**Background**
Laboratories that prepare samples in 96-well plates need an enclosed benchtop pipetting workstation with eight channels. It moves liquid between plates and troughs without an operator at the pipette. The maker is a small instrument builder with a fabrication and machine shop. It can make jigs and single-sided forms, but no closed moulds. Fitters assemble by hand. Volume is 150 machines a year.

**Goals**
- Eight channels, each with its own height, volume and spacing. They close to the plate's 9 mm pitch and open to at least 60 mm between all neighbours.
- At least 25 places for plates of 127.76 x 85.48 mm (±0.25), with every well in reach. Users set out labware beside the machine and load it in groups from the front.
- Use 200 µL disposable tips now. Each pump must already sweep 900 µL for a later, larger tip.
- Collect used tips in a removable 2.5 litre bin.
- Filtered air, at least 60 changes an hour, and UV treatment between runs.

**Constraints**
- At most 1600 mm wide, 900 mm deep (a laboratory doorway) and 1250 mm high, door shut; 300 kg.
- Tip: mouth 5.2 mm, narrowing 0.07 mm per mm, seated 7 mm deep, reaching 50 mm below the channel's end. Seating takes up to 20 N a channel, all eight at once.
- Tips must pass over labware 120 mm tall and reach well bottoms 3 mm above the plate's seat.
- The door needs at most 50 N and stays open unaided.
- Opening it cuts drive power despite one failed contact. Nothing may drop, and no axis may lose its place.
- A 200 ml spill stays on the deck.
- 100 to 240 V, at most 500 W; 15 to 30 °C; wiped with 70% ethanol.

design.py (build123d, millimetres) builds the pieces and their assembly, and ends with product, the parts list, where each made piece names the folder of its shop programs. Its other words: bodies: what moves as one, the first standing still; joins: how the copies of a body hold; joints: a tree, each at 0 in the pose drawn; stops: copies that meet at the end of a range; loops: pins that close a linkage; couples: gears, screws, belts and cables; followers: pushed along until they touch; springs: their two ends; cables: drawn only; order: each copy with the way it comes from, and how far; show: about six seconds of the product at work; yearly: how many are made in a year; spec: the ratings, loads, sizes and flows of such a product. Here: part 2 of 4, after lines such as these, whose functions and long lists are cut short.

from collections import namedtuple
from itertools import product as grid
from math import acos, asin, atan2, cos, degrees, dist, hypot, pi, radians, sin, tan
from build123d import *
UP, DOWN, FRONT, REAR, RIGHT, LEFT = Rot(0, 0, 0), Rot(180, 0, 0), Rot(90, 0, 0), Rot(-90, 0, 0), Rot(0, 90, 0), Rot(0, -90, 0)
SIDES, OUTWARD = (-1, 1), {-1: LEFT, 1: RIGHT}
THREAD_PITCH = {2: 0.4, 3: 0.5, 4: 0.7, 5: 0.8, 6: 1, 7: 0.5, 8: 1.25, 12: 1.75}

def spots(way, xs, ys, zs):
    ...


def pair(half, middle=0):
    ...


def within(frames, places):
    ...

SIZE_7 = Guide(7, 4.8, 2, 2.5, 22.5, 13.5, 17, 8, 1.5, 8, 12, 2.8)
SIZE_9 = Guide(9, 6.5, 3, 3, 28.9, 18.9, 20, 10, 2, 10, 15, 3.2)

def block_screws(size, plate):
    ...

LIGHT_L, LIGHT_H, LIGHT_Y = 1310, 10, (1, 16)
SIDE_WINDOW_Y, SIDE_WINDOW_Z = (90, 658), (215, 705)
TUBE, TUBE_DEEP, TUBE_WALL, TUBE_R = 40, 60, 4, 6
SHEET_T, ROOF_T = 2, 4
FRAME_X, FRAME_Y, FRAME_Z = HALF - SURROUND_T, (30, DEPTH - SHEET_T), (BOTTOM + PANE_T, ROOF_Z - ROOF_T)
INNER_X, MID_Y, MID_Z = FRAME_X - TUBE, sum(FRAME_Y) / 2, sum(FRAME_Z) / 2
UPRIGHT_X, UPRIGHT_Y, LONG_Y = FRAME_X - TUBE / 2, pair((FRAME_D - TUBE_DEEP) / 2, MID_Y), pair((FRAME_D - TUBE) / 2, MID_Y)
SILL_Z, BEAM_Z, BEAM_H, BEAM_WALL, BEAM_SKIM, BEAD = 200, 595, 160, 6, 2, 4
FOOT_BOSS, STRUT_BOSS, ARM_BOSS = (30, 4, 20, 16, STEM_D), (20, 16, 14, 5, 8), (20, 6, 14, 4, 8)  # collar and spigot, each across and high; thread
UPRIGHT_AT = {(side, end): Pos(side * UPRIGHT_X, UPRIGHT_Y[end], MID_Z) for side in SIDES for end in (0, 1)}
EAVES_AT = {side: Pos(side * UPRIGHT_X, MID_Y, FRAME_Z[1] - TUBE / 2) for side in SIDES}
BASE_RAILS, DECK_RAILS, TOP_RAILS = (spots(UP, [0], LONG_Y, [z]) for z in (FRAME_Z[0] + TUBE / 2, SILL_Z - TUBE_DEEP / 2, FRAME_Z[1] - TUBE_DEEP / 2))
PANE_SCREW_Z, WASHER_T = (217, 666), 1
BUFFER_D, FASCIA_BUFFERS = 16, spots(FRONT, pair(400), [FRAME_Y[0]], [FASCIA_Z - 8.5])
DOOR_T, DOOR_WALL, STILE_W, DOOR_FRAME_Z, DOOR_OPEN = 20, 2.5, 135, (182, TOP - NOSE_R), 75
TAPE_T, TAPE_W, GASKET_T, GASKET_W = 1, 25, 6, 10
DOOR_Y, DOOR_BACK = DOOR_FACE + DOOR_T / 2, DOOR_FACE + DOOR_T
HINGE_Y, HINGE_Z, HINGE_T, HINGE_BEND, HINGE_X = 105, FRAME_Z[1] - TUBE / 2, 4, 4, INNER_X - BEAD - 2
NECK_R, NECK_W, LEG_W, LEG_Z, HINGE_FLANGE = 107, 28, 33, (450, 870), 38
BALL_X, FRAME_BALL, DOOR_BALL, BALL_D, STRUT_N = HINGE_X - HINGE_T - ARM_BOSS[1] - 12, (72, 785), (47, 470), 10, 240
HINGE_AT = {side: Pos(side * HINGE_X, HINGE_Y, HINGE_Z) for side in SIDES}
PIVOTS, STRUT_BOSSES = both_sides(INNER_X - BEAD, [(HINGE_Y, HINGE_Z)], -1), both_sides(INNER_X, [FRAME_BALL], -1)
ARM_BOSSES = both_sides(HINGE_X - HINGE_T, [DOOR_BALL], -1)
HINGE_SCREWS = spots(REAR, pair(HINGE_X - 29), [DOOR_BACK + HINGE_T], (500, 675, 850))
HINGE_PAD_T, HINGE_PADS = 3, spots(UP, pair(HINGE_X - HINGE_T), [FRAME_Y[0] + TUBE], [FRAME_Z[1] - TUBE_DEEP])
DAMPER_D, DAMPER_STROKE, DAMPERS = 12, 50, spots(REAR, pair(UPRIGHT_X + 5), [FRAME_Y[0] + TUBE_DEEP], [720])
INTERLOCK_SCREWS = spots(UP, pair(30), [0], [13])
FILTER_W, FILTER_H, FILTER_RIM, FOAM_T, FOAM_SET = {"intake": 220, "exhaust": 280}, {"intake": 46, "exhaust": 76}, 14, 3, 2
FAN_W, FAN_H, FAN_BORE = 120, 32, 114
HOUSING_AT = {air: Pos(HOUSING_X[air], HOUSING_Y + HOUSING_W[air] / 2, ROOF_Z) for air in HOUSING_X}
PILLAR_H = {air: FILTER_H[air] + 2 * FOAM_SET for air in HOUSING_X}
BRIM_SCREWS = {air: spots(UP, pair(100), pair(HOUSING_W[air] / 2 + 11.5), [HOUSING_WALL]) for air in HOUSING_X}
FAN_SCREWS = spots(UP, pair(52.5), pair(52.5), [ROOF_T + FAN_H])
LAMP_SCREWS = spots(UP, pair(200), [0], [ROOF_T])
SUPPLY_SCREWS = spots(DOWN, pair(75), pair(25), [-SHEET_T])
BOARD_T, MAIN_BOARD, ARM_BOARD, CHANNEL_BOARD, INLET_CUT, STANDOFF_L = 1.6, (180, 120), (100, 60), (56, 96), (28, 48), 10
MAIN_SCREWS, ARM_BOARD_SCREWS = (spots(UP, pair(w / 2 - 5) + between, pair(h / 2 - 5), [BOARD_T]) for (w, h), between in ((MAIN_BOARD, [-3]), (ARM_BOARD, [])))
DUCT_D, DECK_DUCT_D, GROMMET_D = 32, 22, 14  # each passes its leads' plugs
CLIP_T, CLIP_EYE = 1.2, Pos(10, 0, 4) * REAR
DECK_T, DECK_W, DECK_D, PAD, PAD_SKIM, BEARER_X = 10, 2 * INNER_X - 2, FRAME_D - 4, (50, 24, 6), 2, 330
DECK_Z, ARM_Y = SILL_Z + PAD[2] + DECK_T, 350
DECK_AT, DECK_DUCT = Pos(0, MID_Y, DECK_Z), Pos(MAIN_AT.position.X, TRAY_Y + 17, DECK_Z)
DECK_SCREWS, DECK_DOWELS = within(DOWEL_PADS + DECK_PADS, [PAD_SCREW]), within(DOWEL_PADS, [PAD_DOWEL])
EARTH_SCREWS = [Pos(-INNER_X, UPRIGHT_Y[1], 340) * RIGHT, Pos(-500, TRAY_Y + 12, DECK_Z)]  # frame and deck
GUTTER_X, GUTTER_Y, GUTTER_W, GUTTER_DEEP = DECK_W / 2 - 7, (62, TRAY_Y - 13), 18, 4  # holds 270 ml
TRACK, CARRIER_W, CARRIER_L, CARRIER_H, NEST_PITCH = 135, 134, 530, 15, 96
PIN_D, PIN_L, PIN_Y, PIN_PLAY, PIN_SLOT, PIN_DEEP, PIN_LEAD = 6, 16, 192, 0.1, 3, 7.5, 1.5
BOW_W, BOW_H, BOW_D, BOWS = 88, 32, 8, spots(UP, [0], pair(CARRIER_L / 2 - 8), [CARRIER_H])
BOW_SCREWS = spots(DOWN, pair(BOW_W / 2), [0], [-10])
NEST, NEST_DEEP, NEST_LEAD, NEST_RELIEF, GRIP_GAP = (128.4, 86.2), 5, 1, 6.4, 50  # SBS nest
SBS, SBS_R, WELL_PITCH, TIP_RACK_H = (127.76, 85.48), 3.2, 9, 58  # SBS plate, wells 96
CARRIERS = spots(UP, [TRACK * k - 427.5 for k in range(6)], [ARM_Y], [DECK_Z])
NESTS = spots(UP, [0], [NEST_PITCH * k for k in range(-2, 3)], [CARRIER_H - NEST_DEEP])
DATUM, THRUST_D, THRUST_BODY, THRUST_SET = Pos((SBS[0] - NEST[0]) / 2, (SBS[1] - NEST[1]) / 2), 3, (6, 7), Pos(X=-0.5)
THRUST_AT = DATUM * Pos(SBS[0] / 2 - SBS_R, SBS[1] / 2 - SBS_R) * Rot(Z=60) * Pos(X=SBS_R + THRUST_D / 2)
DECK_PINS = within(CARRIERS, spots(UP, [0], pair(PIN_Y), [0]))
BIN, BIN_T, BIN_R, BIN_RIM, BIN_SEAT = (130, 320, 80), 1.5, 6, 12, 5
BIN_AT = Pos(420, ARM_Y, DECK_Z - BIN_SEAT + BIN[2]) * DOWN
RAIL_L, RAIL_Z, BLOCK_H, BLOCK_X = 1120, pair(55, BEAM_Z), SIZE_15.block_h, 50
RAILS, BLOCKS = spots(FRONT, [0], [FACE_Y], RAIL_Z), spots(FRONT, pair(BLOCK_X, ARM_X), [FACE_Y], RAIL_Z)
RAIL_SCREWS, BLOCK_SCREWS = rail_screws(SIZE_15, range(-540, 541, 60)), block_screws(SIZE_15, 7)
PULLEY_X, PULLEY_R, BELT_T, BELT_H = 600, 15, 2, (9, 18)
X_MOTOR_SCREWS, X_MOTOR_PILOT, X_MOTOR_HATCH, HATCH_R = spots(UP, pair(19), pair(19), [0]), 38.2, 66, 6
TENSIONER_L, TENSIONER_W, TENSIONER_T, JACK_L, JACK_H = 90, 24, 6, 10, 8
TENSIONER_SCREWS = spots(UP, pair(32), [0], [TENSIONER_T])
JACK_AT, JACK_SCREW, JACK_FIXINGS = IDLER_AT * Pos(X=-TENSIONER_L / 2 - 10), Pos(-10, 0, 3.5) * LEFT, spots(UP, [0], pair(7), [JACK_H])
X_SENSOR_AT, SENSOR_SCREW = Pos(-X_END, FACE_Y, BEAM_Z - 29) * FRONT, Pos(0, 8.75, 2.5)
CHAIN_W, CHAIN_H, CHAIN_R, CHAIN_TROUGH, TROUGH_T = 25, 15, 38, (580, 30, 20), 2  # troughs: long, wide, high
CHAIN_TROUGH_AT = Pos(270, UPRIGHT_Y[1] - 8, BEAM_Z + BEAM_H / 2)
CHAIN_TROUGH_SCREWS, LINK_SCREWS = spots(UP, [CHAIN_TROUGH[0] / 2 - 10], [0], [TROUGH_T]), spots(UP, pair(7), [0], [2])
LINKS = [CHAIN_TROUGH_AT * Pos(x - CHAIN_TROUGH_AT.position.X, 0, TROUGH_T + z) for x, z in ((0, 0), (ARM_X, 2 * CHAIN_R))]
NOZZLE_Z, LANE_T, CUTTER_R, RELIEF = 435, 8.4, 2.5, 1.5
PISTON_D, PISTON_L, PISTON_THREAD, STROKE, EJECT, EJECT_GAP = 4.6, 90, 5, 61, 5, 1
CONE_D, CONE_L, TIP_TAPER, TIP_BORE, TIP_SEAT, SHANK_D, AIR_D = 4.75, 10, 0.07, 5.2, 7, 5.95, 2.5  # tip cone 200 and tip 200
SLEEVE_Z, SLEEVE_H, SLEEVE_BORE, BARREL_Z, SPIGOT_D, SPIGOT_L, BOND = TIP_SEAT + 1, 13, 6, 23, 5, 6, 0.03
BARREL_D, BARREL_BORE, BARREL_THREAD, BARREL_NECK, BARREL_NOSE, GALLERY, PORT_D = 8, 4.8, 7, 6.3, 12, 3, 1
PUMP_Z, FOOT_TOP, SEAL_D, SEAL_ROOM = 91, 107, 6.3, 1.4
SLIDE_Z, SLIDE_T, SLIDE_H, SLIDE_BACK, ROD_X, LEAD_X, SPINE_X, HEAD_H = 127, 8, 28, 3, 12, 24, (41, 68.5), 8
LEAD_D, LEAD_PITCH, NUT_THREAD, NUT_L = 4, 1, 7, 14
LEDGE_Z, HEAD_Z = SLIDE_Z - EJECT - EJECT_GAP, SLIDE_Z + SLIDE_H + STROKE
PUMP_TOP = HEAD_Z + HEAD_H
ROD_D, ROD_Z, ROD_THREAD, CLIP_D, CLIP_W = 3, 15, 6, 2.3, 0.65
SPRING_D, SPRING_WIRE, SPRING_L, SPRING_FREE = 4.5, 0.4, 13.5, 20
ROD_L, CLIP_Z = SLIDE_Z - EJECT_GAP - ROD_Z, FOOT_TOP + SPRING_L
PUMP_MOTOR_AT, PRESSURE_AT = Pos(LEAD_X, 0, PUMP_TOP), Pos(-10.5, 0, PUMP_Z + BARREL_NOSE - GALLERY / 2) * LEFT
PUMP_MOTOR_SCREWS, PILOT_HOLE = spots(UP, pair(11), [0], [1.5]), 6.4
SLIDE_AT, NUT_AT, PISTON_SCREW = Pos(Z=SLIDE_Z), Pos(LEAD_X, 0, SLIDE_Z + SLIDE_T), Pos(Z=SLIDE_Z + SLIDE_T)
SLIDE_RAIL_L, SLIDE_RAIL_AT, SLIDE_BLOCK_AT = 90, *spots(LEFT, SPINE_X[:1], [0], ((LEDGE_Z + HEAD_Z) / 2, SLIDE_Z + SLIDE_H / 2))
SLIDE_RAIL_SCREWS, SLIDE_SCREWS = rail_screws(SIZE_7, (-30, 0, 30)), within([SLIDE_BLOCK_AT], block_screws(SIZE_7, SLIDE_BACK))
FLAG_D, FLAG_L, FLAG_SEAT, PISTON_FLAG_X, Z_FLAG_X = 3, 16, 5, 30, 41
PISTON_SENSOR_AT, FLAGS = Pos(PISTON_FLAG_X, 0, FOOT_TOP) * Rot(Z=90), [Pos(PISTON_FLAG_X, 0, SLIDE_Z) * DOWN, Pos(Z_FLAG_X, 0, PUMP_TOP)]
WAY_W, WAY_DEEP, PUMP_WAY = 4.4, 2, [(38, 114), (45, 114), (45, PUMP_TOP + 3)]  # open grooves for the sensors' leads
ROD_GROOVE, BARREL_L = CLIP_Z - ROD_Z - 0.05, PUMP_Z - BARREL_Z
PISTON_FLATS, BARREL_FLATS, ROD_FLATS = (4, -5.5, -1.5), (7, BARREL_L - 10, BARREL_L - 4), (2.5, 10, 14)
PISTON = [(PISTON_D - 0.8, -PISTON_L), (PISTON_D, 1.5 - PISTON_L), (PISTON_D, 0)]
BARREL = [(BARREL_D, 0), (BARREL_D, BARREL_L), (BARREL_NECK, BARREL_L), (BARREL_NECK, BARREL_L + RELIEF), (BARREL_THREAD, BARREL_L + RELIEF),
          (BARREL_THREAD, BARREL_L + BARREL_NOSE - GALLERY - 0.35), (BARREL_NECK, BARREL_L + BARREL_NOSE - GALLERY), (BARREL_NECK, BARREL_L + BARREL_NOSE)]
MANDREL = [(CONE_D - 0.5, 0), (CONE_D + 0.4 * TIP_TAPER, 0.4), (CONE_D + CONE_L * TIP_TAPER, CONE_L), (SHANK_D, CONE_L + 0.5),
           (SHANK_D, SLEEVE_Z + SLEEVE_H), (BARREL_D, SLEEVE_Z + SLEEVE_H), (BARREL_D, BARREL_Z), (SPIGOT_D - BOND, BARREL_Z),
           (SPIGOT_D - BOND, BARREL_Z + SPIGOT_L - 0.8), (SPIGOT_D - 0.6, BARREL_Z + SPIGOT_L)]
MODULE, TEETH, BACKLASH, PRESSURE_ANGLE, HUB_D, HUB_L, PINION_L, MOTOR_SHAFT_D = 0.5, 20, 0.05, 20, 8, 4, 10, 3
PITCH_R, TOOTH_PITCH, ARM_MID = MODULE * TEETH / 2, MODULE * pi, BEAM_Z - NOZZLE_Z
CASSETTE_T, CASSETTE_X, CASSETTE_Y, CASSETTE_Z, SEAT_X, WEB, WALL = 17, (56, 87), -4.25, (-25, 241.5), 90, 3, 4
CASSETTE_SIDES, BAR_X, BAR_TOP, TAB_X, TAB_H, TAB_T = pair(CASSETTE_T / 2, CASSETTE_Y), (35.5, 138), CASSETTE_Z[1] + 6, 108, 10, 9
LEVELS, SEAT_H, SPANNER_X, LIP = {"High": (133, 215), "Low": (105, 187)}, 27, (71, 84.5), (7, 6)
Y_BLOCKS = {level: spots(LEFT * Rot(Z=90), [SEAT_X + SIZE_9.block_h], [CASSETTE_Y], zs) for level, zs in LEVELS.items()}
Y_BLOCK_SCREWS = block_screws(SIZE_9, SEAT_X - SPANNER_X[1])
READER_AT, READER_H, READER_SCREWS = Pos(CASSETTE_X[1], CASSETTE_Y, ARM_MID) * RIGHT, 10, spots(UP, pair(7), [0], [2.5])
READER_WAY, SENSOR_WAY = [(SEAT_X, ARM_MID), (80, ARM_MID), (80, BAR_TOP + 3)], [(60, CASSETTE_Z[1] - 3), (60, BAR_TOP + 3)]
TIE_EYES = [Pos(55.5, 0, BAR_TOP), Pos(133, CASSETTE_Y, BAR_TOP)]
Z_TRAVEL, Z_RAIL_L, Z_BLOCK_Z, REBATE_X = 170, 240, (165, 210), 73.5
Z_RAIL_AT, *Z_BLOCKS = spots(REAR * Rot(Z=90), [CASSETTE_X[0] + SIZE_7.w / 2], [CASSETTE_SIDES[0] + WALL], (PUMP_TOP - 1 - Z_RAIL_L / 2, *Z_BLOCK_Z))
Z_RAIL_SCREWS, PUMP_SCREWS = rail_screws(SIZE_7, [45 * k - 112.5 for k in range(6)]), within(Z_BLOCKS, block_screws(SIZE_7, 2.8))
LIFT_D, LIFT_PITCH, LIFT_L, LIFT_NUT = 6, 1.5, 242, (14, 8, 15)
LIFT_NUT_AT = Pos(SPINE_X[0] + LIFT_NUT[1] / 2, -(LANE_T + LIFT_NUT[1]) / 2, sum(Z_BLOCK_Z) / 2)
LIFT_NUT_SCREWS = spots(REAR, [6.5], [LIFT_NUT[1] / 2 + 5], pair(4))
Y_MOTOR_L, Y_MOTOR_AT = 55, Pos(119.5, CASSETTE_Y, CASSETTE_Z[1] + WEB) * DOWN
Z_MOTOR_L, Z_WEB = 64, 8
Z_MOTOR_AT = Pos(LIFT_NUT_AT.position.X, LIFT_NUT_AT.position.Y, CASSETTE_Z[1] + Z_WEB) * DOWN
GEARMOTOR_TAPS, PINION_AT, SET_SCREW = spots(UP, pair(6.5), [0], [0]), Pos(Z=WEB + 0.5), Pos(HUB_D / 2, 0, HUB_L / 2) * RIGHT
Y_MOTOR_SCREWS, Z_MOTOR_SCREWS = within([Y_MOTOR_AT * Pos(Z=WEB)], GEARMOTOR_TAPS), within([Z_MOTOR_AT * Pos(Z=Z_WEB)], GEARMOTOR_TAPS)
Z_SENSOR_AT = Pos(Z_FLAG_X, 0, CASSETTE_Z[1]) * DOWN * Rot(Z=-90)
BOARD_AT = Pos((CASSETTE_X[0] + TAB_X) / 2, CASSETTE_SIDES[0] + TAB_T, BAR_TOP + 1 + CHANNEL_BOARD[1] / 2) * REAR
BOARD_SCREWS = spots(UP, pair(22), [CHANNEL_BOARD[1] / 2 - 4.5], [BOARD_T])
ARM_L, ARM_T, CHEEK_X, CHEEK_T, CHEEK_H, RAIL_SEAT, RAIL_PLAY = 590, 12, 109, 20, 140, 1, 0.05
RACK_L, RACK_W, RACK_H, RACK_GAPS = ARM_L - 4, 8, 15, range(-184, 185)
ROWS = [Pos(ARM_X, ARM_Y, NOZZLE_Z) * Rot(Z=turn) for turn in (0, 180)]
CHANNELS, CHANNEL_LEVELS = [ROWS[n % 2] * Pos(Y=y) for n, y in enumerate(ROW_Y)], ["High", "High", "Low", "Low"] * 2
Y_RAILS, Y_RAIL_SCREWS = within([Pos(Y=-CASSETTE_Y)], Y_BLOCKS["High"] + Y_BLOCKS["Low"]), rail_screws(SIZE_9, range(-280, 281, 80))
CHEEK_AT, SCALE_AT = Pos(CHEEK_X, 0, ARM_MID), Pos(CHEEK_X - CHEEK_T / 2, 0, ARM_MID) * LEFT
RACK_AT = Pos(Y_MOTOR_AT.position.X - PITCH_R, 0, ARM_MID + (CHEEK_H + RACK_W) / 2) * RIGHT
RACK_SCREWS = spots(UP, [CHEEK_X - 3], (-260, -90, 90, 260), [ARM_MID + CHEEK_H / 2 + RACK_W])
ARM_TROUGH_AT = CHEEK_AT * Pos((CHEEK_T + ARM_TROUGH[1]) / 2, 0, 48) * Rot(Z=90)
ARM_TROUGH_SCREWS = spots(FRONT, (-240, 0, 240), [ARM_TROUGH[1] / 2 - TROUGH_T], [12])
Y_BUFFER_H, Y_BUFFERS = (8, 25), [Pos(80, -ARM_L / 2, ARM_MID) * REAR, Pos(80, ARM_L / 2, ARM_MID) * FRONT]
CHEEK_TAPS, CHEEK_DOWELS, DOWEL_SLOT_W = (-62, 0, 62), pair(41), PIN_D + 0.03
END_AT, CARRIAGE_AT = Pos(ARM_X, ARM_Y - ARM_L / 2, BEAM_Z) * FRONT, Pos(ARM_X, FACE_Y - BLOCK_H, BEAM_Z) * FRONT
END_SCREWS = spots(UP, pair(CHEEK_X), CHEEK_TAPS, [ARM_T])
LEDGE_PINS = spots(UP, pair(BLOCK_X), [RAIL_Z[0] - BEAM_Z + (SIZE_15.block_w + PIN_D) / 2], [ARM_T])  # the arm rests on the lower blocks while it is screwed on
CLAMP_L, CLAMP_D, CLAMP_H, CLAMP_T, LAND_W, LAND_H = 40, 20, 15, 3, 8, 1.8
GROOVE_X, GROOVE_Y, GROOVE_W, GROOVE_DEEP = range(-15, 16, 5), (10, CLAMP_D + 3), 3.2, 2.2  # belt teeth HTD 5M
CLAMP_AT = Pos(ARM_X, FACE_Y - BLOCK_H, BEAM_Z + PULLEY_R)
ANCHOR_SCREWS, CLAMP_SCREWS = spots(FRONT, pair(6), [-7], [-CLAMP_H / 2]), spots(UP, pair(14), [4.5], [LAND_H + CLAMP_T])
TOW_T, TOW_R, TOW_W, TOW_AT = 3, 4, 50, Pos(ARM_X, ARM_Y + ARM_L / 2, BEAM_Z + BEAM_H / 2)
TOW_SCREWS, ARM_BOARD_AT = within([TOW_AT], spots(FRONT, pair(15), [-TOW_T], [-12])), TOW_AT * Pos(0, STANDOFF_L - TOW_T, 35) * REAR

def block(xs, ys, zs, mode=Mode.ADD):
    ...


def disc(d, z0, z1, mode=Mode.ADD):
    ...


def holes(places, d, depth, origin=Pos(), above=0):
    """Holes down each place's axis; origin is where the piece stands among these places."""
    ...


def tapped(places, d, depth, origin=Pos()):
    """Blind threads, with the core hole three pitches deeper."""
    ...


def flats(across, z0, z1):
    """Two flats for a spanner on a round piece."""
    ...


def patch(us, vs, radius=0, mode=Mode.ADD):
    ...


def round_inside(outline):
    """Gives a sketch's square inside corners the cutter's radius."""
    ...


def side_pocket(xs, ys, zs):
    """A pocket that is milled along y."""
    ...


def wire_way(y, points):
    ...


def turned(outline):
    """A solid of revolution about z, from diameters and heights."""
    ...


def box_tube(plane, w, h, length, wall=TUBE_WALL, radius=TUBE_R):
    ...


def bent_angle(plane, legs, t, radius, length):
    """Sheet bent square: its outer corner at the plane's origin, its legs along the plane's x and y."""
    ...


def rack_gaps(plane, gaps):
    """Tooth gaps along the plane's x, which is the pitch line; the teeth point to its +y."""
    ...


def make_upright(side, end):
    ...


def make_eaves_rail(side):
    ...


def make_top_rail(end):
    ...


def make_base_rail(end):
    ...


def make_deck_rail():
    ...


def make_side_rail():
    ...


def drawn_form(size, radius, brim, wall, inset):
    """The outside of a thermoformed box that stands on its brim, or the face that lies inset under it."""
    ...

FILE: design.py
def make_hinge_arm(side):
    """The neck swings round the front top rail; the spoke meets the pad on that rail's corner when the door is open."""
    ahead, below = HINGE_Y - FRAME_Y[0] - TUBE + TUBE_R, HINGE_Z - FRAME_Z[1] + TUBE_DEEP - TUBE_R
    spoke = DOOR_OPEN - 90 - degrees(atan2(ahead, below) - asin((NECK_W / 2 + TUBE_R + HINGE_PAD_T) / hypot(ahead, below)))
    back, leg = DOOR_BACK - HINGE_Y, [z - HINGE_Z for z in LEG_Z]
    with BuildPart() as arm:
        with BuildSketch(Plane.YZ):
            with BuildLine(mode=Mode.PRIVATE):
                neck = CenterArc((0, 0), NECK_R, spoke, -140 - spoke)
            SlotArc(neck, NECK_W)
            with PolarLocations(NECK_R / 2, 1, spoke):
                Rectangle(NECK_R, NECK_W)
            Circle(NECK_W / 2)
            patch((-2 * NECK_R, back + 3 * HINGE_T), (leg[0], 0), mode=Mode.SUBTRACT)
            patch((back + 3 * HINGE_T, back + LEG_W), (leg[0], -NECK_R + NECK_W / 2))
        extrude(amount=HINGE_T, dir=(-side, 0, 0))
        bent_angle(Plane((0, back, sum(leg) / 2), (0, 1, 0), (0, 0, side)), (3 * HINGE_T, HINGE_FLANGE), HINGE_T, HINGE_BEND, leg[1] - leg[0])
        holes(PIVOTS, 10, 0, HINGE_AT[side], above=10)
        holes(ARM_BOSSES, ARM_BOSS[2] + 0.1, HINGE_T, HINGE_AT[side])
        holes(HINGE_SCREWS, 6.5, HINGE_T, HINGE_AT[side])
    return arm.part


# ---- Deck
def make_deck():
    with BuildPart() as deck:
        with BuildSketch():
            RectangleRounded(DECK_W, DECK_D, 10)
            with Locations((DECK_DOWELS[1].position - DECK_AT.position)):
                SlotCenterToCenter(PIN_SLOT, PIN_D + 0.03, mode=Mode.SUBTRACT)
        extrude(amount=-DECK_T)
        with BuildSketch():
            for inset, mode in ((0, Mode.ADD), (GUTTER_W, Mode.SUBTRACT)):
                patch(pair(GUTTER_X - inset), (GUTTER_Y[0] - MID_Y + inset, GUTTER_Y[1] - MID_Y - inset), 30 - inset, mode)
        extrude(amount=-GUTTER_DEEP, mode=Mode.SUBTRACT)
        with BuildSketch():
            patch(pair(BIN[0] / 2 - 1.25, BIN_AT.position.X), pair(BIN[1] / 2 - 1.25, ARM_Y - MID_Y), BIN_R)
        extrude(amount=-BIN_SEAT, mode=Mode.SUBTRACT)
        holes(DECK_SCREWS, 5.5, DECK_T, DECK_AT)
        holes(EARTH_SCREWS, 4, DECK_T, DECK_AT)
        holes(DECK_PINS + DECK_DOWELS[:1], PIN_D, DECK_T, DECK_AT)
        holes([DECK_DUCT], DECK_DUCT_D, DECK_T, DECK_AT)
    return deck.part


def make_carrier():
    corner = (THRUST_AT * THRUST_SET).position
    with BuildPart() as carrier:
        with BuildSketch():
            RectangleRounded(CARRIER_W, CARRIER_L, 3)
        extrude(amount=CARRIER_H)
        for lead, depth, taper in ((0, PIN_DEEP, 0), (PIN_LEAD, PIN_LEAD, 45)):  # a blind hole and slot for the deck's pins, with lead-ins
            with BuildSketch():
                with Locations((0, -PIN_Y)):
                    Circle((PIN_D + PIN_PLAY) / 2 + lead)
                with Locations((0, PIN_Y)):
                    SlotCenterToCenter(PIN_SLOT, PIN_D + PIN_PLAY + 2 * lead, rotation=90)
            extrude(amount=depth, taper=taper, mode=Mode.SUBTRACT)
        with BuildSketch(Plane.XY.offset(CARRIER_H)):  # SBS nests, relieved at the corners, open to a gripper
            Rectangle(GRIP_GAP, CARRIER_L)
            with GridLocations(0, NEST_PITCH, 1, len(NESTS)):
                Rectangle(*NEST)
                with GridLocations(2 * corner.X, 2 * corner.Y, 2, 2):
                    Circle(NEST_RELIEF / 2)
        extrude(amount=-NEST_DEEP, mode=Mode.SUBTRACT)
        with BuildSketch(Plane.XY.offset(CARRIER_H)), GridLocations(0, NEST_PITCH, 1, len(NESTS)):
            RectangleRounded(NEST[0] + 2 * NEST_LEAD, NEST[1] + 2 * NEST_LEAD, 2 * NEST_LEAD)
        extrude(amount=-NEST_LEAD, taper=45, mode=Mode.SUBTRACT)
        for d, depth in (THRUST_BODY, (THRUST_BODY[0] - 0.2, THRUST_BODY[1] + 0.6)):
            holes(within(NESTS, [THRUST_AT * THRUST_SET]), d, depth)
        holes(within(BOWS, BOW_SCREWS), 4.5, CARRIER_H)
        holes(within(BOWS, BOW_SCREWS), 8, 0, above=CARRIER_H)
    return carrier.part


def bin_form(inset):
    return drawn_form(BIN, BIN_R, BIN_RIM, BIN_T, inset)


def make_waste_bin():
    with BuildPart() as waste:
        add(bin_form(0))
        add(bin_form(BIN_T), mode=Mode.SUBTRACT)
    return waste.part


# ---- X axis and arm
def make_tensioner():
    with BuildPart() as plate:
        with BuildSketch():
            RectangleRounded(TENSIONER_L, TENSIONER_W, 3)
            Circle(2.5, mode=Mode.SUBTRACT)
            with Locations(*[(screw.position.X, 0) for screw in TENSIONER_SCREWS]):
                SlotOverall(12, 4.6, mode=Mode.SUBTRACT)
        extrude(amount=TENSIONER_T)
    return plate.part


def make_jack_block():
    with BuildPart() as jack:
        block(pair(JACK_L / 2), pair(TENSIONER_W / 2), (0, JACK_H))
        holes(JACK_FIXINGS, 4.5, JACK_H)
        holes([JACK_SCREW], 3, 2 * JACK_L)
    return jack.part


def make_trough(size, screws):
    length, w, h = size
    with BuildPart() as trough:
        with BuildSketch(Plane.YZ):
            patch(pair(w / 2), (0, h))
            patch(pair(w / 2 - TROUGH_T), (TROUGH_T, h), mode=Mode.SUBTRACT)
        extrude(amount=length / 2, both=True)
        holes(screws, 4.5, 2 * TROUGH_T)
        holes(screws, 9, 0, above=w)
    return trough.part


def make_chain_trough():
    return make_trough(CHAIN_TROUGH, CHAIN_TROUGH_SCREWS + within([CHAIN_TROUGH_AT.inverse() * LINKS[0]], LINK_SCREWS))


def make_tow_bracket():
    """It carries the arm board and, on its shelf, the moving end of the cable chain."""
    shelf = LINKS[1].position - TOW_AT.position
    with BuildPart() as bracket:
        bent_angle(Plane((0, -TOW_T, shelf.Z), (0, 1, 0), (-1, 0, 0)), (shelf.Y + TOW_T + CHAIN_W / 2, shelf.Z + 24), TOW_T, TOW_R, TOW_W)
        with BuildSketch(Plane.XZ):
            patch(pair(ARM_BOARD[0] / 2 + 3), pair(ARM_BOARD[1] / 2 + 3, (ARM_BOARD_AT.position - TOW_AT.position).Z), 3)
        extrude(amount=TOW_T)
        holes(TOW_SCREWS + within(LINKS[1:], LINK_SCREWS), 4.5, 6, TOW_AT)
        holes(within([ARM_BOARD_AT], ARM_BOARD_SCREWS), 4.2, 12, TOW_AT)
    return bracket.part


def make_belt_anchor():
    with BuildPart() as anchor:
        block(pair(CLAMP_L / 2), (0, CLAMP_D), (-CLAMP_H, 0))
        block(pair(CLAMP_L / 2), (0, LAND_W), (0, LAND_H))
        with BuildSketch(), Locations(*[(x, sum(GROOVE_Y) / 2) for x in GROOVE_X]):
            SlotCenterToCenter(GROOVE_Y[1] - GROOVE_Y[0], GROOVE_W, rotation=90)
        extrude(amount=-GROOVE_DEEP, mode=Mode.SUBTRACT)
        tapped(ANCHOR_SCREWS, 4, 14)
        tapped(CLAMP_SCREWS, 3, 13)
    return anchor.part


def make_belt_clamp():
    with BuildPart() as clamp:
        block(pair(CLAMP_L / 2), (0.5, CLAMP_D), (0, CLAMP_T))
        holes(CLAMP_SCREWS, 3.4, CLAMP_T, Pos(Z=LAND_H))
    return clamp.part


def make_end_plate():
    with BuildPart() as plate:
        with BuildSketch():
            RectangleRounded(2 * CHEEK_X + CHEEK_T + 4, BEAM_H, 6)
            with Locations(*grid(pair(CHEEK_X), CHEEK_DOWELS[1:])):  # each cheek's upper dowel goes into a slot
                SlotCenterToCenter(PIN_SLOT, DOWEL_SLOT_W, rotation=90, mode=Mode.SUBTRACT)
        extrude(amount=ARM_T)
        holes(END_SCREWS, 5.5, ARM_T)
        holes(spots(UP, pair(CHEEK_X), CHEEK_DOWELS[:1], [ARM_T]), PIN_D, ARM_T)
        holes(within(ROWS, Y_BUFFERS), 4, ARM_T, END_AT)
    return plate.part


def make_carriage():
    sunk = within(BLOCKS, BLOCK_SCREWS) + within([CLAMP_AT], ANCHOR_SCREWS)
    with BuildPart() as carriage:
        add(make_end_plate())
        holes(sunk, 4.5, ARM_T, CARRIAGE_AT)
        holes(sunk, 8, 0, CARRIAGE_AT, above=ARM_T)
        holes([Pos(0, X_SENSOR_AT.position.Z - BEAM_Z, ARM_T)], FLAG_D, ARM_T)
        holes(LEDGE_PINS, PIN_D, ARM_T)
        holes(TOW_SCREWS, 4, ARM_T + TOW_T, CARRIAGE_AT)
    return carriage.part


def cheek_ends(heights):
    return spots(FRONT, [0], [-ARM_L / 2], heights) + spots(REAR, [0], [ARM_L / 2], heights)


def make_cheek():
    with BuildPart() as cheek:
        Box(CHEEK_T, ARM_L, CHEEK_H)
        for rail in Y_RAILS:
            block(pair(RAIL_SEAT, -CHEEK_T / 2), pair(ARM_L / 2), pair((SIZE_9.w + RAIL_PLAY) / 2, rail.position.Z - ARM_MID), Mode.SUBTRACT)
        tapped(within(Y_RAILS, Y_RAIL_SCREWS), 3, 9.5, CHEEK_AT)
        tapped(cheek_ends(CHEEK_TAPS), 5, 10)
        holes(cheek_ends(CHEEK_DOWELS), PIN_D, PIN_L / 2 + 3)
        with Locations(*within(cheek_ends(CHEEK_DOWELS), [Pos(Z=-PIN_L / 2 - 3)])):  # drill points
            Cone(0, PIN_D / 2 - 0.1, 0.3 * PIN_D, align=(Align.CENTER, Align.CENTER, Align.MAX), mode=Mode.SUBTRACT)
        tapped(RACK_SCREWS, 4, 18, CHEEK_AT)
        tapped(within([ARM_TROUGH_AT], ARM_TROUGH_SCREWS), 4, 10, CHEEK_AT)
    return cheek.part


def make_y_rack():
    with BuildPart() as rack:
        block(pair(RACK_W / 2), pair(RACK_L / 2), (MODULE - RACK_H, MODULE))
        holes(RACK_SCREWS, 4.8, RACK_W, RACK_AT)  # wide, to set the backlash
        rack_gaps(Plane.YZ, RACK_GAPS)
    return rack.part


# ---- Channel
def make_cassette(level):
    (front, back), (bottom, bar), (closed, opened) = CASSETTE_X, CASSETTE_Z, CASSETTE_SIDES
    lip, lowest = LEVELS[level][1] + SIZE_9.block_w / 2, Z_BLOCK_Z[0] - SIZE_7.block_l / 2 - Z_TRAVEL
    with BuildPart() as cassette:
        with BuildSketch(Plane.XZ.offset(-opened)) as outline:
            patch(CASSETTE_X, CASSETTE_Z)
            patch(BAR_X, (bar, bar + WEB))
            patch((BAR_X[0], front), (bar, bar + Z_WEB))
            patch((front, TAB_X), (bar, BAR_TOP + TAB_H))
            for z in LEVELS[level]:
                patch((back, SEAT_X), pair(SEAT_H / 2, z))
                patch(SPANNER_X, pair(SEAT_H / 2, z), mode=Mode.SUBTRACT)
            patch((back, SEAT_X + LIP[0]), (lip, lip + LIP[1]))  # it squares the cassette on its upper block
            with Locations((SEAT_X + WAY_W / 2, lip)):
                Circle(WAY_W / 2, mode=Mode.SUBTRACT)
            round_inside(outline)
        extrude(amount=CASSETTE_T)
        block(BAR_X, (closed + TAB_T, opened), (BAR_TOP, BAR_TOP + TAB_H), Mode.SUBTRACT)
        side_pocket((0, REBATE_X), (closed + WALL + RAIL_SEAT, opened), (lowest, PUMP_TOP))  # its ends are the stops in z
        side_pocket((0, REBATE_X), (closed + WALL + SIZE_7.block_h - 1, opened), (bottom - 5, PUMP_TOP))
        side_pocket((0, front + SIZE_7.w), (closed + WALL, opened), (bottom - 5, bar))
        wire_way(opened, READER_WAY)
        wire_way(opened, SENSOR_WAY)
        holes([Z_MOTOR_AT, Y_MOTOR_AT], 7, 0, above=Z_WEB)
        holes(Y_MOTOR_SCREWS + Z_MOTOR_SCREWS, 2.4, Z_WEB)
        holes(within(Y_BLOCKS[level], Y_BLOCK_SCREWS), 3.4, SEAT_X - SPANNER_X[1])
        holes(TIE_EYES, 3.4, BAR_TOP - bar)
        holes([*within([BOARD_AT], BOARD_SCREWS), Z_SENSOR_AT * SENSOR_SCREW], 3, BOARD_T + TAB_T)
        holes(within([Z_RAIL_AT], Z_RAIL_SCREWS), 2, SIZE_7.seat + WALL)
        tapped(within([READER_AT], READER_SCREWS), 2, 7)
    return cassette.part


def make_pinion():
    base, root, tip = PITCH_R * cos(radians(PRESSURE_ANGLE)), PITCH_R - 1.25 * MODULE, PITCH_R + MODULE

    def flank(r, side):
        roll, pitch_roll = acos(base / max(r, base)), radians(PRESSURE_ANGLE)
        angle = (TOOTH_PITCH / 2 - BACKLASH) / (2 * PITCH_R) + tan(pitch_roll) - pitch_roll - tan(roll) + roll
        return r * cos(angle), side * r * sin(angle)

    with BuildSketch() as tooth:
        with BuildLine():
            for side in SIDES:
                Line((0, 0), flank(base, side))
                ThreePointArc(*[flank(r, side) for r in (base, PITCH_R, tip)])
            Line(flank(tip, -1), flank(tip, 1))
        make_face()
    with BuildPart() as pinion:
        disc(HUB_D, 0, HUB_L)
        with BuildSketch(Plane.XY.offset(HUB_L)):
            Circle(root)
            with PolarLocations(0, TEETH):
                add(tooth.sketch)
        extrude(amount=PINION_L - HUB_L)
        disc(MOTOR_SHAFT_D, 0, PINION_L, Mode.SUBTRACT)
        holes([SET_SCREW], 2, HUB_D / 2)
    return pinion.part


# ---- Pump
def make_pump_frame():
    nose, nut_screws = PRESSURE_AT.position.X, within([LIFT_NUT_AT], LIFT_NUT_SCREWS)
    port, seat = Pos(Z=PUMP_Z) * DOWN, (Z_RAIL_AT * Pos(0, SIZE_7.block_w / 2, SIZE_7.block_h)).position
    with BuildPart() as frame:
        with BuildSketch(Plane.XZ) as outline:
            patch(SPINE_X, (PUMP_Z, PUMP_TOP))
            patch((nose, SPINE_X[0]), (PUMP_Z, FOOT_TOP))
            patch((nose, ROD_X / 2), (FOOT_TOP, LEDGE_Z))
            patch((LEAD_X - 15, SPINE_X[0]), (HEAD_Z, PUMP_TOP))
            round_inside(outline)
        extrude(amount=LANE_T / 2, both=True)
        for zs in (pair(14, Z_BLOCK_Z[0]), (Z_BLOCK_Z[1] - 14, PUMP_TOP + 5)):  # the walls of these seats set the pump upright on its blocks
            side_pocket((seat.X, SEAT_X), (-LANE_T, seat.Y), zs)
        block((CASSETTE_X[0] - 1, SEAT_X), (-LANE_T, seat.Y), (PUMP_Z, PUMP_TOP), Mode.SUBTRACT)
        wire_way(LANE_T / 2, PUMP_WAY)
        holes([port], BARREL_THREAD, BARREL_NOSE - GALLERY + 0.8)
        holes([port], BARREL_THREAD - THREAD_PITCH[BARREL_THREAD], BARREL_NOSE + 0.1)
        holes([port], SEAL_D, BARREL_NOSE + SEAL_ROOM)  # seat of the O-ring 4.5 x 1
        holes([port], BARREL_BORE, LEDGE_Z - PUMP_Z)
        holes([port * Pos(X=ROD_X)], ROD_D + 0.1, FOOT_TOP - PUMP_Z)
        holes([PUMP_MOTOR_AT], PILOT_HOLE, HEAD_H)  # wide, so that the screw finds its nut before the motor is tightened
        tapped(within([PUMP_MOTOR_AT], PUMP_MOTOR_SCREWS), 2, 6.6)
        tapped(within([SLIDE_RAIL_AT], SLIDE_RAIL_SCREWS), 2, 7)
        holes([PISTON_SENSOR_AT * SENSOR_SCREW], 3, 20)
        holes(FLAGS[1:], FLAG_D, FLAG_SEAT)
        for screws, d, head in ((PUMP_SCREWS, 2.4, 4.3), (nut_screws, 3.4, 6)):
            holes(screws, d, LANE_T)
            holes(screws, head, 0, above=LANE_T)
        tapped([PRESSURE_AT], 3, 4.5)
        holes([PRESSURE_AT], PORT_D, -nose)
    return frame.part


def make_barrel():
    with BuildPart() as barrel:
        turned(BARREL)
        disc(BARREL_BORE, 0, BARREL_L + BARREL_NOSE, Mode.SUBTRACT)
        disc(SPIGOT_D, 0, SPIGOT_L + 1, Mode.SUBTRACT)
        holes([Pos(Z=BARREL_L + BARREL_NOSE - GALLERY / 2) * LEFT], PORT_D, 0, above=BARREL_D)  # to the gallery round the nose, and so to the sensor
        flats(*BARREL_FLATS)
    return barrel.part


def make_mandrel():
    with BuildPart() as mandrel:
        turned(MANDREL)
        disc(AIR_D, 0, BARREL_Z + SPIGOT_L, Mode.SUBTRACT)
    return mandrel.part


def make_piston():
    with BuildPart() as piston:
        turned(PISTON)
        flats(*PISTON_FLATS)
        tapped([UP], 2, PISTON_THREAD)
    return piston.part


def make_slide():
    back, flare = SPINE_X[0] - SIZE_7.block_h, LEAD_X - 6
    half = [(-4, 4), (flare, 4), (flare + 4, 8), (back, 8)]
    with BuildPart() as slide:
        with BuildSketch() as plan:
            Polygon(*[(x, -y) for x, y in half], *half[::-1], align=None)
            fillet(plan.vertices().group_by(Axis.X)[1], 6)
        extrude(amount=SLIDE_T)
        block((back - SLIDE_BACK, back), pair(8), (0, SLIDE_H))
        holes([PISTON_SCREW], 2.4, SLIDE_T, SLIDE_AT)  # the piston finds its seal before this screw is tightened
        holes([NUT_AT], NUT_THREAD, SLIDE_T, SLIDE_AT)
        holes(SLIDE_SCREWS, 2.4, SLIDE_BACK, SLIDE_AT)
        holes(FLAGS[:1], FLAG_D, FLAG_SEAT, SLIDE_AT)
    return slide.part


def make_ejector_sleeve():
    with BuildPart() as sleeve:
        with BuildSketch(), Locations((ROD_X / 2, 0)):
            SlotCenterToCenter(ROD_X, BARREL_D)
        extrude(amount=SLEEVE_H)
        disc(SLEEVE_BORE, 0, SLEEVE_H, Mode.SUBTRACT)
        tapped([Pos(ROD_X, 0, SLEEVE_H)], ROD_D, ROD_THREAD + 1)
    return sleeve.part


def make_push_rod():
    with BuildPart() as rod:
        turned([(ROD_D - 0.8, 0), (ROD_D, 0.4), (ROD_D, ROD_GROOVE), (CLIP_D, ROD_GROOVE), (CLIP_D, ROD_GROOVE + CLIP_W),
                (ROD_D, ROD_GROOVE + CLIP_W), (ROD_D, ROD_L - 0.3), (ROD_D - 0.6, ROD_L)])
        flats(*ROD_FLATS)
    return rod.part


def make_return_spring():
    return make_ring(SPRING_D, SPRING_D - 2 * SPRING_WIRE, SPRING_L)


def make_board(size, screws):
    with BuildPart() as board:
        block(pair(size[0] / 2), pair(size[1] / 2), (0, BOARD_T))
        holes(screws, 3.2, BOARD_T)
    return board.part


# ---- Bought parts, to their catalogue sizes
def hexagon(across, z0, z1, mode=Mode.ADD):
    with BuildSketch(Plane.XY.offset(z0)) as flats:
        RegularPolygon(across / 2, 6, major_radius=False)
    extrude(flats.sketch, z1 - z0, mode=mode)


def make_cap_screw(d, length):
    head, key = {2: (3.8, 1.5), 3: (5.5, 2.5), 4: (7, 3), 5: (8.5, 4)}[d]
    with BuildPart() as screw:
        turned([(d, -length), (d, 0), (head, 0), (head, d)])
        hexagon(key, 0.45 * d, d, Mode.SUBTRACT)
    return screw.part


def make_button_screw(length):
    with BuildPart() as screw:
        turned([(4, -length), (4, 0), (7.6, 0), (7.6, 0.35), (6.9, 0.9), (3.1, 2.2)])
        hexagon(2.5, 0.9, 2.2, Mode.SUBTRACT)
    return screw.part


def make_hexagon_screw():
    with BuildPart() as screw:
        hexagon(5.5, 0, 2)
        disc(3, -8, 0)
    return screw.part


def make_set_screw(d, length):
    with BuildPart() as screw:
        disc(d, -length, 0)
        hexagon(d / 2, -1.2, 0, Mode.SUBTRACT)
    return screw.part


def make_nut(d, across, height):
    with BuildPart() as nut:
        hexagon(across, 0, height)
        disc(d, 0, height, Mode.SUBTRACT)
    return nut.part


def make_pin(d, length):
    with BuildPart() as pin:
        disc(d, 0, length)
    return pin.part


def make_ring(outside, bore, length):
    with BuildPart() as ring:
        disc(outside, 0, length)
        disc(bore, 0, length, Mode.SUBTRACT)
    return ring.part


def make_rivet_nut(d):
    return make_ring(d + 2, d, -d - 5)


def make_o_ring():
    with BuildPart() as ring:
        Torus(2.75, 0.5)
    return ring.part


def make_e_clip():
    with BuildPart() as clip:
        add(make_ring(6, CLIP_D, 0.6))
        block((0, 3), pair(0.97), (0, 0.6), Mode.SUBTRACT)
    return clip.part


def make_pillar(air):
    with BuildPart() as pillar:
        hexagon(7, 0, PILLAR_H[air])
        disc(4, -6, 0)
        holes([Pos(Z=PILLAR_H[air])], 4, 10)
    return pillar.part


def make_filter(air):
    inside = pair(FILTER_W[air] / 2 - FILTER_RIM)
    with BuildPart() as hepa:
        block(*[pair(FILTER_W[air] / 2)] * 2, (0, FILTER_H[air]))
        for z in (0, FILTER_H[air]):
            block(inside, inside, pair(8, z), Mode.SUBTRACT)
    return hepa.part


def make_fan():
    with BuildPart() as fan:
        with BuildSketch():
            RectangleRounded(FAN_W, FAN_W, 6)
            Circle(FAN_BORE / 2, mode=Mode.SUBTRACT)
            Circle(22)
            with PolarLocations(39, 4, 45):
                Rectangle(40, 3)
        extrude(amount=FAN_H)
        holes(FAN_SCREWS, 4.5, FAN_H + ROOF_T)
    return fan.part


def make_grommet(d, wall):
    with BuildPart() as grommet:
        turned([(d - 1, -wall - 2), (d + 0.8, -wall), (d, -wall), (d, 0), (d + 4, 0), (d + 4, 2)])
        disc(d - 5, -wall - 2, 2, Mode.SUBTRACT)
    return grommet.part


def make_cable_clip():
    with BuildPart() as clip:
        block((-4.5, 10), pair(5), (-CLIP_T, 0))
        with Locations(CLIP_EYE):
            disc(10, -5, 5)
        holes([CLIP_EYE], 7.9, 5, above=5)
        holes([UP], 4.3, CLIP_T)
    return clip.part


def make_uv_lamp():
    with BuildPart() as lamp:
        block(pair(235), pair(18), (-22, 0))
        for side in SIDES:
            block(pair(8, side * 227), pair(16), (-56, -22))
        with Locations(Pos(Z=-40) * RIGHT):
            disc(26, -219, 219)
        holes(LAMP_SCREWS, 4, 12)
    return lamp.part


def make_led_bar():
    with BuildPart() as bar:
        block(pair(LIGHT_L / 2), (LIGHT_Y[1], FRAME_Y[0]), (0, LIGHT_H))
    return bar.part


def make_supply():
    with BuildPart() as supply:
        block(pair(107.5), pair(57.5), (0, 30))
        holes(SUPPLY_SCREWS, 4, 10)
    return supply.part


def make_snap_in(cut, depth, mouth):
    """A socket that snaps into a panel: bezel, body, two barbs and the mouth for its plug."""
    with BuildPart() as socket:
        block(pair(cut[0] / 2 + 1), pair(cut[1] / 2 + 1), (0, 2))
        block(pair(cut[0] / 2 - 0.1), pair(cut[1] / 2 - 0.1), (-depth, 0))
        block(pair(3), pair(cut[1] / 2 + 0.4), (-SHEET_T - 1.5, -SHEET_T))
        block(*mouth, (6 - depth, 2), Mode.SUBTRACT)
    return socket.part


def make_inlet():
    with BuildPart() as inlet:
        add(make_snap_in(INLET_CUT, 22, (pair(12), (4, 20))))
        for x, y in ((-7, 14), (0, 10), (7, 14)):  # C14 pins
            block(pair(1, x), pair(2, y), (-16, -3 if x else 0))
        block(pair(9), (-20, -9), (2, 5))
        block(pair(11), (-5, 1), (2, 3))
    return inlet.part


def make_interlock():
    with BuildPart() as case:
        block(pair(38), pair(12), (0, 13))
        holes(INTERLOCK_SCREWS, 4.5, 13)
    return case.part


def make_strip(across, zs, width, t):
    """Tape or gasket, laid all round an opening."""
    with BuildPart() as strip:
        box_tube(Plane.XZ.offset(t / 2), across, zs[1] - zs[0], t, width, 0)
    return strip.part


def make_pane_tape():
    return make_strip(SIDE_WINDOW_Y[1] - SIDE_WINDOW_Y[0] + 2 * TAPE_W, (SIDE_WINDOW_Z[0] - TAPE_W, SIDE_WINDOW_Z[1] + TAPE_W), TAPE_W, TAPE_T)


def make_bar(length, w, t):
    with BuildPart() as bar:
        block(pair(length / 2), pair(w / 2), (0, t))
    return bar.part


def make_hinge_pad():
    with BuildPart() as pad:
        bent_angle(Plane((0, HINGE_PAD_T, -HINGE_PAD_T), (0, -1, 0), (-1, 0, 0)), (25, 25), HINGE_PAD_T, TUBE_R, 12)
    return pad.part


def make_damper():
    with BuildPart() as damper:
        disc(DAMPER_D, -54, 30)
        hexagon(14, 0, 5)
        disc(5.1, -54, 20, Mode.SUBTRACT)
    return damper.part


def make_damper_rod():
    tip = DOOR_BACK - FRAME_Y[0] - TUBE_DEEP
    with BuildPart() as rod:
        disc(5, tip, 15)
        fillet(rod.edges().sort_by(Axis.Z)[0], 2)
    return rod.part


def make_bow_handle():
    with BuildPart() as bow:
        with BuildLine(Plane.XZ) as path:
            FilletPolyline((-BOW_W / 2, 0), (-BOW_W / 2, BOW_H - BOW_D / 2), (BOW_W / 2, BOW_H - BOW_D / 2), (BOW_W / 2, 0), radius=10)
        with BuildSketch(), Locations((-BOW_W / 2, 0)):
            Circle(BOW_D / 2)
        sweep(path=path.line)
        holes(BOW_SCREWS, 4, 18)
    return bow.part


def make_thrust_pin():
    with BuildPart() as pin:
        turned([(THRUST_D, 0), (THRUST_D, 2.5), (0.8, 4.5)])
        with Locations(THRUST_SET):
            disc(THRUST_BODY[0], -THRUST_BODY[1], 0)
    return pin.part


def make_chain_link():
    with BuildPart() as link:
        block(pair(15), pair(CHAIN_W / 2), (0, CHAIN_H))
        block(pair(15), pair(CHAIN_W / 2 - 2.5), (2, CHAIN_H), Mode.SUBTRACT)
        holes(LINK_SCREWS, 4.3, 2)
    return link.part


def make_pivot_screw():
    with BuildPart() as screw:
        turned([(6, -9.5), (6, 0), (7.96, 0), (7.96, 8), (13, 8), (13, 13.5)])
        hexagon(4, 10, 13.5, Mode.SUBTRACT)
    return screw.part


def make_pivot_bush():
    with BuildPart() as bush:
        turned([(15, 0.5), (15, 2), (10, 2), (10, 7.5)])
        disc(8, 0, 8, Mode.SUBTRACT)
    return bush.part


def make_ball_stud():
    with BuildPart() as stud:
        Sphere(BALL_D / 2)
        disc(5, -9.5, 0)
        hexagon(13, -12, -9.5)
        disc(8, -22, -12)
    return stud.part


def ball_socket():
    with Locations(RIGHT):
        disc(16, -4, 4)
    Sphere(BALL_D / 2 + 0.05, mode=Mode.SUBTRACT)


def make_strut_tube():
    with BuildPart() as tube:
        turned([(18, -245), (18, -20), (8, -20), (8, -6)])
        disc(8.1, -245, -30, Mode.SUBTRACT)
        ball_socket()
    return tube.part


def make_strut_rod():
    with BuildPart() as rod:
        turned([(7, 6), (7, 20), (8, 20), (8, 230)])
        ball_socket()
    return rod.part


def rail_section(size, length, play, mode):
    with BuildSketch(Plane.YZ) as section:
        patch(pair(size.w / 2 + play), (0, size.h + play))
        for side in SIDES:
            patch(pair(size.w / 10, side * (size.w / 2 + play)), (0.55 * size.h + play, 0.8 * size.h - play), mode=Mode.SUBTRACT)
    extrude(section.sketch, length / 2, both=True, mode=mode)


def make_rail(size, length, screws):
    with BuildPart() as rail:
        rail_section(size, length, 0, Mode.ADD)
        holes(screws, size.screw + 0.4, size.h)
        holes(screws, {2: 4.2, 3: 6, 4: 7.5}[size.screw], 0, above=size.h)
    return rail.part


def make_block(size):
    with BuildPart() as runner:
        block(pair(size.body_l / 2), pair(size.block_w / 2), (size.gap, size.block_h))
        block(pair(size.block_l / 2), pair(size.block_w / 2 - 0.3), (size.gap, size.block_h - 0.3))
        rail_section(size, size.block_l, 0.03, Mode.SUBTRACT)
        holes(block_screws(size, 0), size.screw, size.deep)
    return runner.part


def make_buffer(height):
    with BuildPart() as buffer:
        turned([(4, -8), (4, 0), (BUFFER_D, 0), (BUFFER_D, height)])
    return buffer.part


def make_x_motor():
    face = BEAM_SKIM - BEAM_WALL
    with BuildPart() as motor:
        turned([(63, face - 42), (63, face), (38.1, face), (38.1, face + 1.6)])
        disc(8, face - 20, 0, Mode.SUBTRACT)
        holes(X_MOTOR_SCREWS, 4, 14)
    return motor.part


def make_motor_shaft(d, z0, z1):
    with BuildPart() as shaft:
        disc(d - 0.02, z0, z1)
        block((d / 2 - 0.5, d), pair(d), (2, z1), Mode.SUBTRACT)
    return shaft.part


def make_pulley(hub, set_screw):
    with BuildPart() as pulley:
        turned([(19, hub), (19, BELT_H[0] - 1.5), (36, BELT_H[0] - 1.5), (36, BELT_H[0] - 0.5), (2 * PULLEY_R, BELT_H[0] - 0.5),
                (2 * PULLEY_R, BELT_H[1] + 0.5), (36, BELT_H[1] + 0.5), (36, BELT_H[1] + 1.5)])
        disc(8, 0, BLOCK_H, Mode.SUBTRACT)
        if set_screw:
            holes([set_screw], 3, 9.5)
    return pulley.part


def make_idler_stud():
    with BuildPart() as stud:
        turned([(5, 0.5), (5, TENSIONER_T), (12, TENSIONER_T), (12, 6.9), (7.95, 6.9), (7.95, 19.6), (12, 19.6), (12, 22)])
        hexagon(4, 18, 22, Mode.SUBTRACT)
    return stud.part


def make_belt():
    with BuildPart() as belt:
        with BuildSketch(Plane.XY.offset(BELT_H[0])):
            SlotCenterToCenter(2 * PULLEY_X, 2 * (PULLEY_R + BELT_T))
            SlotCenterToCenter(2 * PULLEY_X, 2 * PULLEY_R, mode=Mode.SUBTRACT)
        extrude(amount=BELT_H[1] - BELT_H[0])
    return belt.part


def make_home_sensor():
    with BuildPart() as sensor:
        block(pair(4), (-5.5, 12), (0, 2.5))
        for side in SIDES:
            block(pair(4), (side * 2, side * 5.5), (2.5, 10))
        holes([SENSOR_SCREW], 3.2, 2.5)
    return sensor.part

def make_scale_reader():
    with BuildPart() as reader:
        block(pair(11), pair(8), (0, READER_H))
        holes(READER_SCREWS, 2.4, READER_H)
        holes(READER_SCREWS, 4.3, 0, above=READER_H)
    return reader.part


def make_gearmotor(length):
    with BuildPart() as motor:
        turned([(16, -length), (16, 0), (6.98, 0), (6.98, 1.5)])
        disc(MOTOR_SHAFT_D, -8, 2, Mode.SUBTRACT)
        holes(GEARMOTOR_TAPS, 2, 4.6)
    return motor.part


def make_z_screw():
    with BuildPart() as screw:
        turned([(MOTOR_SHAFT_D - 0.02, -8), (MOTOR_SHAFT_D - 0.02, 2), (LIFT_D, 2), (LIFT_D, LIFT_L)])
    return screw.part


def make_z_nut():
    length, t, height = LIFT_NUT
    with BuildPart() as nut:
        block((-t / 2, length - t / 2), pair(t / 2), pair(height / 2))
        disc(LIFT_D, -height / 2, height / 2, Mode.SUBTRACT)
        holes(LIFT_NUT_SCREWS, 3, 2 * t)
    return nut.part


def make_lead_nut():
    with BuildPart() as nut:
        turned([(NUT_THREAD, -6), (NUT_THREAD, 0), (8.6, 0), (8.6, NUT_L)])
        hexagon(9, NUT_L - 4, NUT_L)
        disc(LEAD_D, -6, NUT_L, Mode.SUBTRACT)
    return nut.part


def make_pump_motor():
    with BuildPart() as motor:
        turned([(5.98, -1.5), (5.98, 0), (16, 0), (16, 52)])
        with BuildSketch():
            SlotOverall(28, 7)
        extrude(amount=1.5)
        disc(4.05, -2, 10, Mode.SUBTRACT)
        holes(PUMP_MOTOR_SCREWS, 2.4, 1.5)
    return motor.part


def make_pressure_sensor():
    with BuildPart() as sensor:
        turned([(3, -3.5), (3, 0), (8, 0), (8, 6)])
        disc(PORT_D, -3.5, 2, Mode.SUBTRACT)
    return sensor.part


def make_tip():
    with BuildPart() as tip:
        turned([(1, -50), (5.6, -2), (7.2, -2), (7.2, TIP_SEAT)])
        with BuildPart(mode=Mode.SUBTRACT):
            turned([(0.5, -50), (TIP_BORE - CONE_L * TIP_TAPER, TIP_SEAT - CONE_L), (TIP_BORE, TIP_SEAT)])
    return tip.part


def make_labware(height, well_d, well_depth):
    """SBS plate with wells 96: a microplate or a tip rack."""
    with BuildPart() as ware:
        with BuildSketch():
            RectangleRounded(*SBS, SBS_R)
        extrude(amount=6.1)
        with BuildSketch():
            RectangleRounded(123.5, 81.5, 2)
        extrude(amount=height)
        with GridLocations(WELL_PITCH, WELL_PITCH, 12, 8):
            disc(well_d, height - well_depth, height, Mode.SUBTRACT)
    return ware.part


def placed(piece, places):
    return [place * piece for place in places]


def each_channel(piece, *places):
    return placed(piece, within(CHANNELS, places))


PULLEY_SCREW = Pos(9.5, 0, 4.5) * RIGHT
PLATES = [CARRIERS[k] * NESTS[n] * DATUM for k, n in ((4, 0), (5, 2), (4, 2), (3, 1), (3, 2), (3, 3))]
TIP_RACKS = [CARRIERS[1] * NESTS[n] * DATUM for n in (1, 2, 3)]
TIPS = [TIP_RACKS[1] * Pos(5.5 * WELL_PITCH, (n - 3.5) * WELL_PITCH, TIP_RACK_H + 2) for n in range(8)]  # the next column to be picked up

if __name__ == "__main__":
    button8, button10, button16, button20 = (make_button_screw(length) for length in (8, 10, 16, 20))
    m2x5, m2x6, m2x12, m3x8, m4x12, m4x16, m5x20 = (make_cap_screw(*size) for size in ((2, 5), (2, 6), (2, 12), (3, 8), (4, 12), (4, 16), (5, 20)))
    home_sensor, small_block, wide_washer, rubber_washer = make_home_sensor(), make_block(SIZE_7), make_ring(12, 4.3, WASHER_T), make_ring(10, 4.2, WASHER_T)
    standoff, m4_nut, on_washer = make_ring(4.2, 3, STANDOFF_L), make_nut(4, 7, 3.2), [Pos(Z=WASHER_T)]
    brims = [at * screw for air, at in HOUSING_AT.items() for screw in BRIM_SCREWS[air]]
    assembly = Compound(children=[
        UPRIGHT_AT[-1, 0] * make_upright(-1, 0),  # Front left upright-1
        UPRIGHT_AT[1, 0] * make_upright(1, 0),  # Front right upright-1
        UPRIGHT_AT[-1, 1] * make_upright(-1, 1),  # Rear left upright-1
        UPRIGHT_AT[1, 1] * make_upright(1, 1),  # Rear right upright-1
        EAVES_AT[-1] * make_eaves_rail(-1),  # Left eaves rail-1
        EAVES_AT[1] * make_eaves_rail(1),  # Right eaves rail-1
        TOP_RAILS[0] * make_top_rail(0),  # Front top rail-1
        TOP_RAILS[1] * make_top_rail(1),  # Rear top rail-1
        BASE_RAILS[0] * make_base_rail(0),  # Front base rail-1
        BASE_RAILS[1] * make_base_rail(1),  # Rear base rail-1
        *placed(make_deck_rail(), DECK_RAILS),  # Deck rail
        *placed(make_side_rail(), spots(UP, pair(UPRIGHT_X), [MID_Y], [SILL_Z - TUBE / 2])),  # Side rail
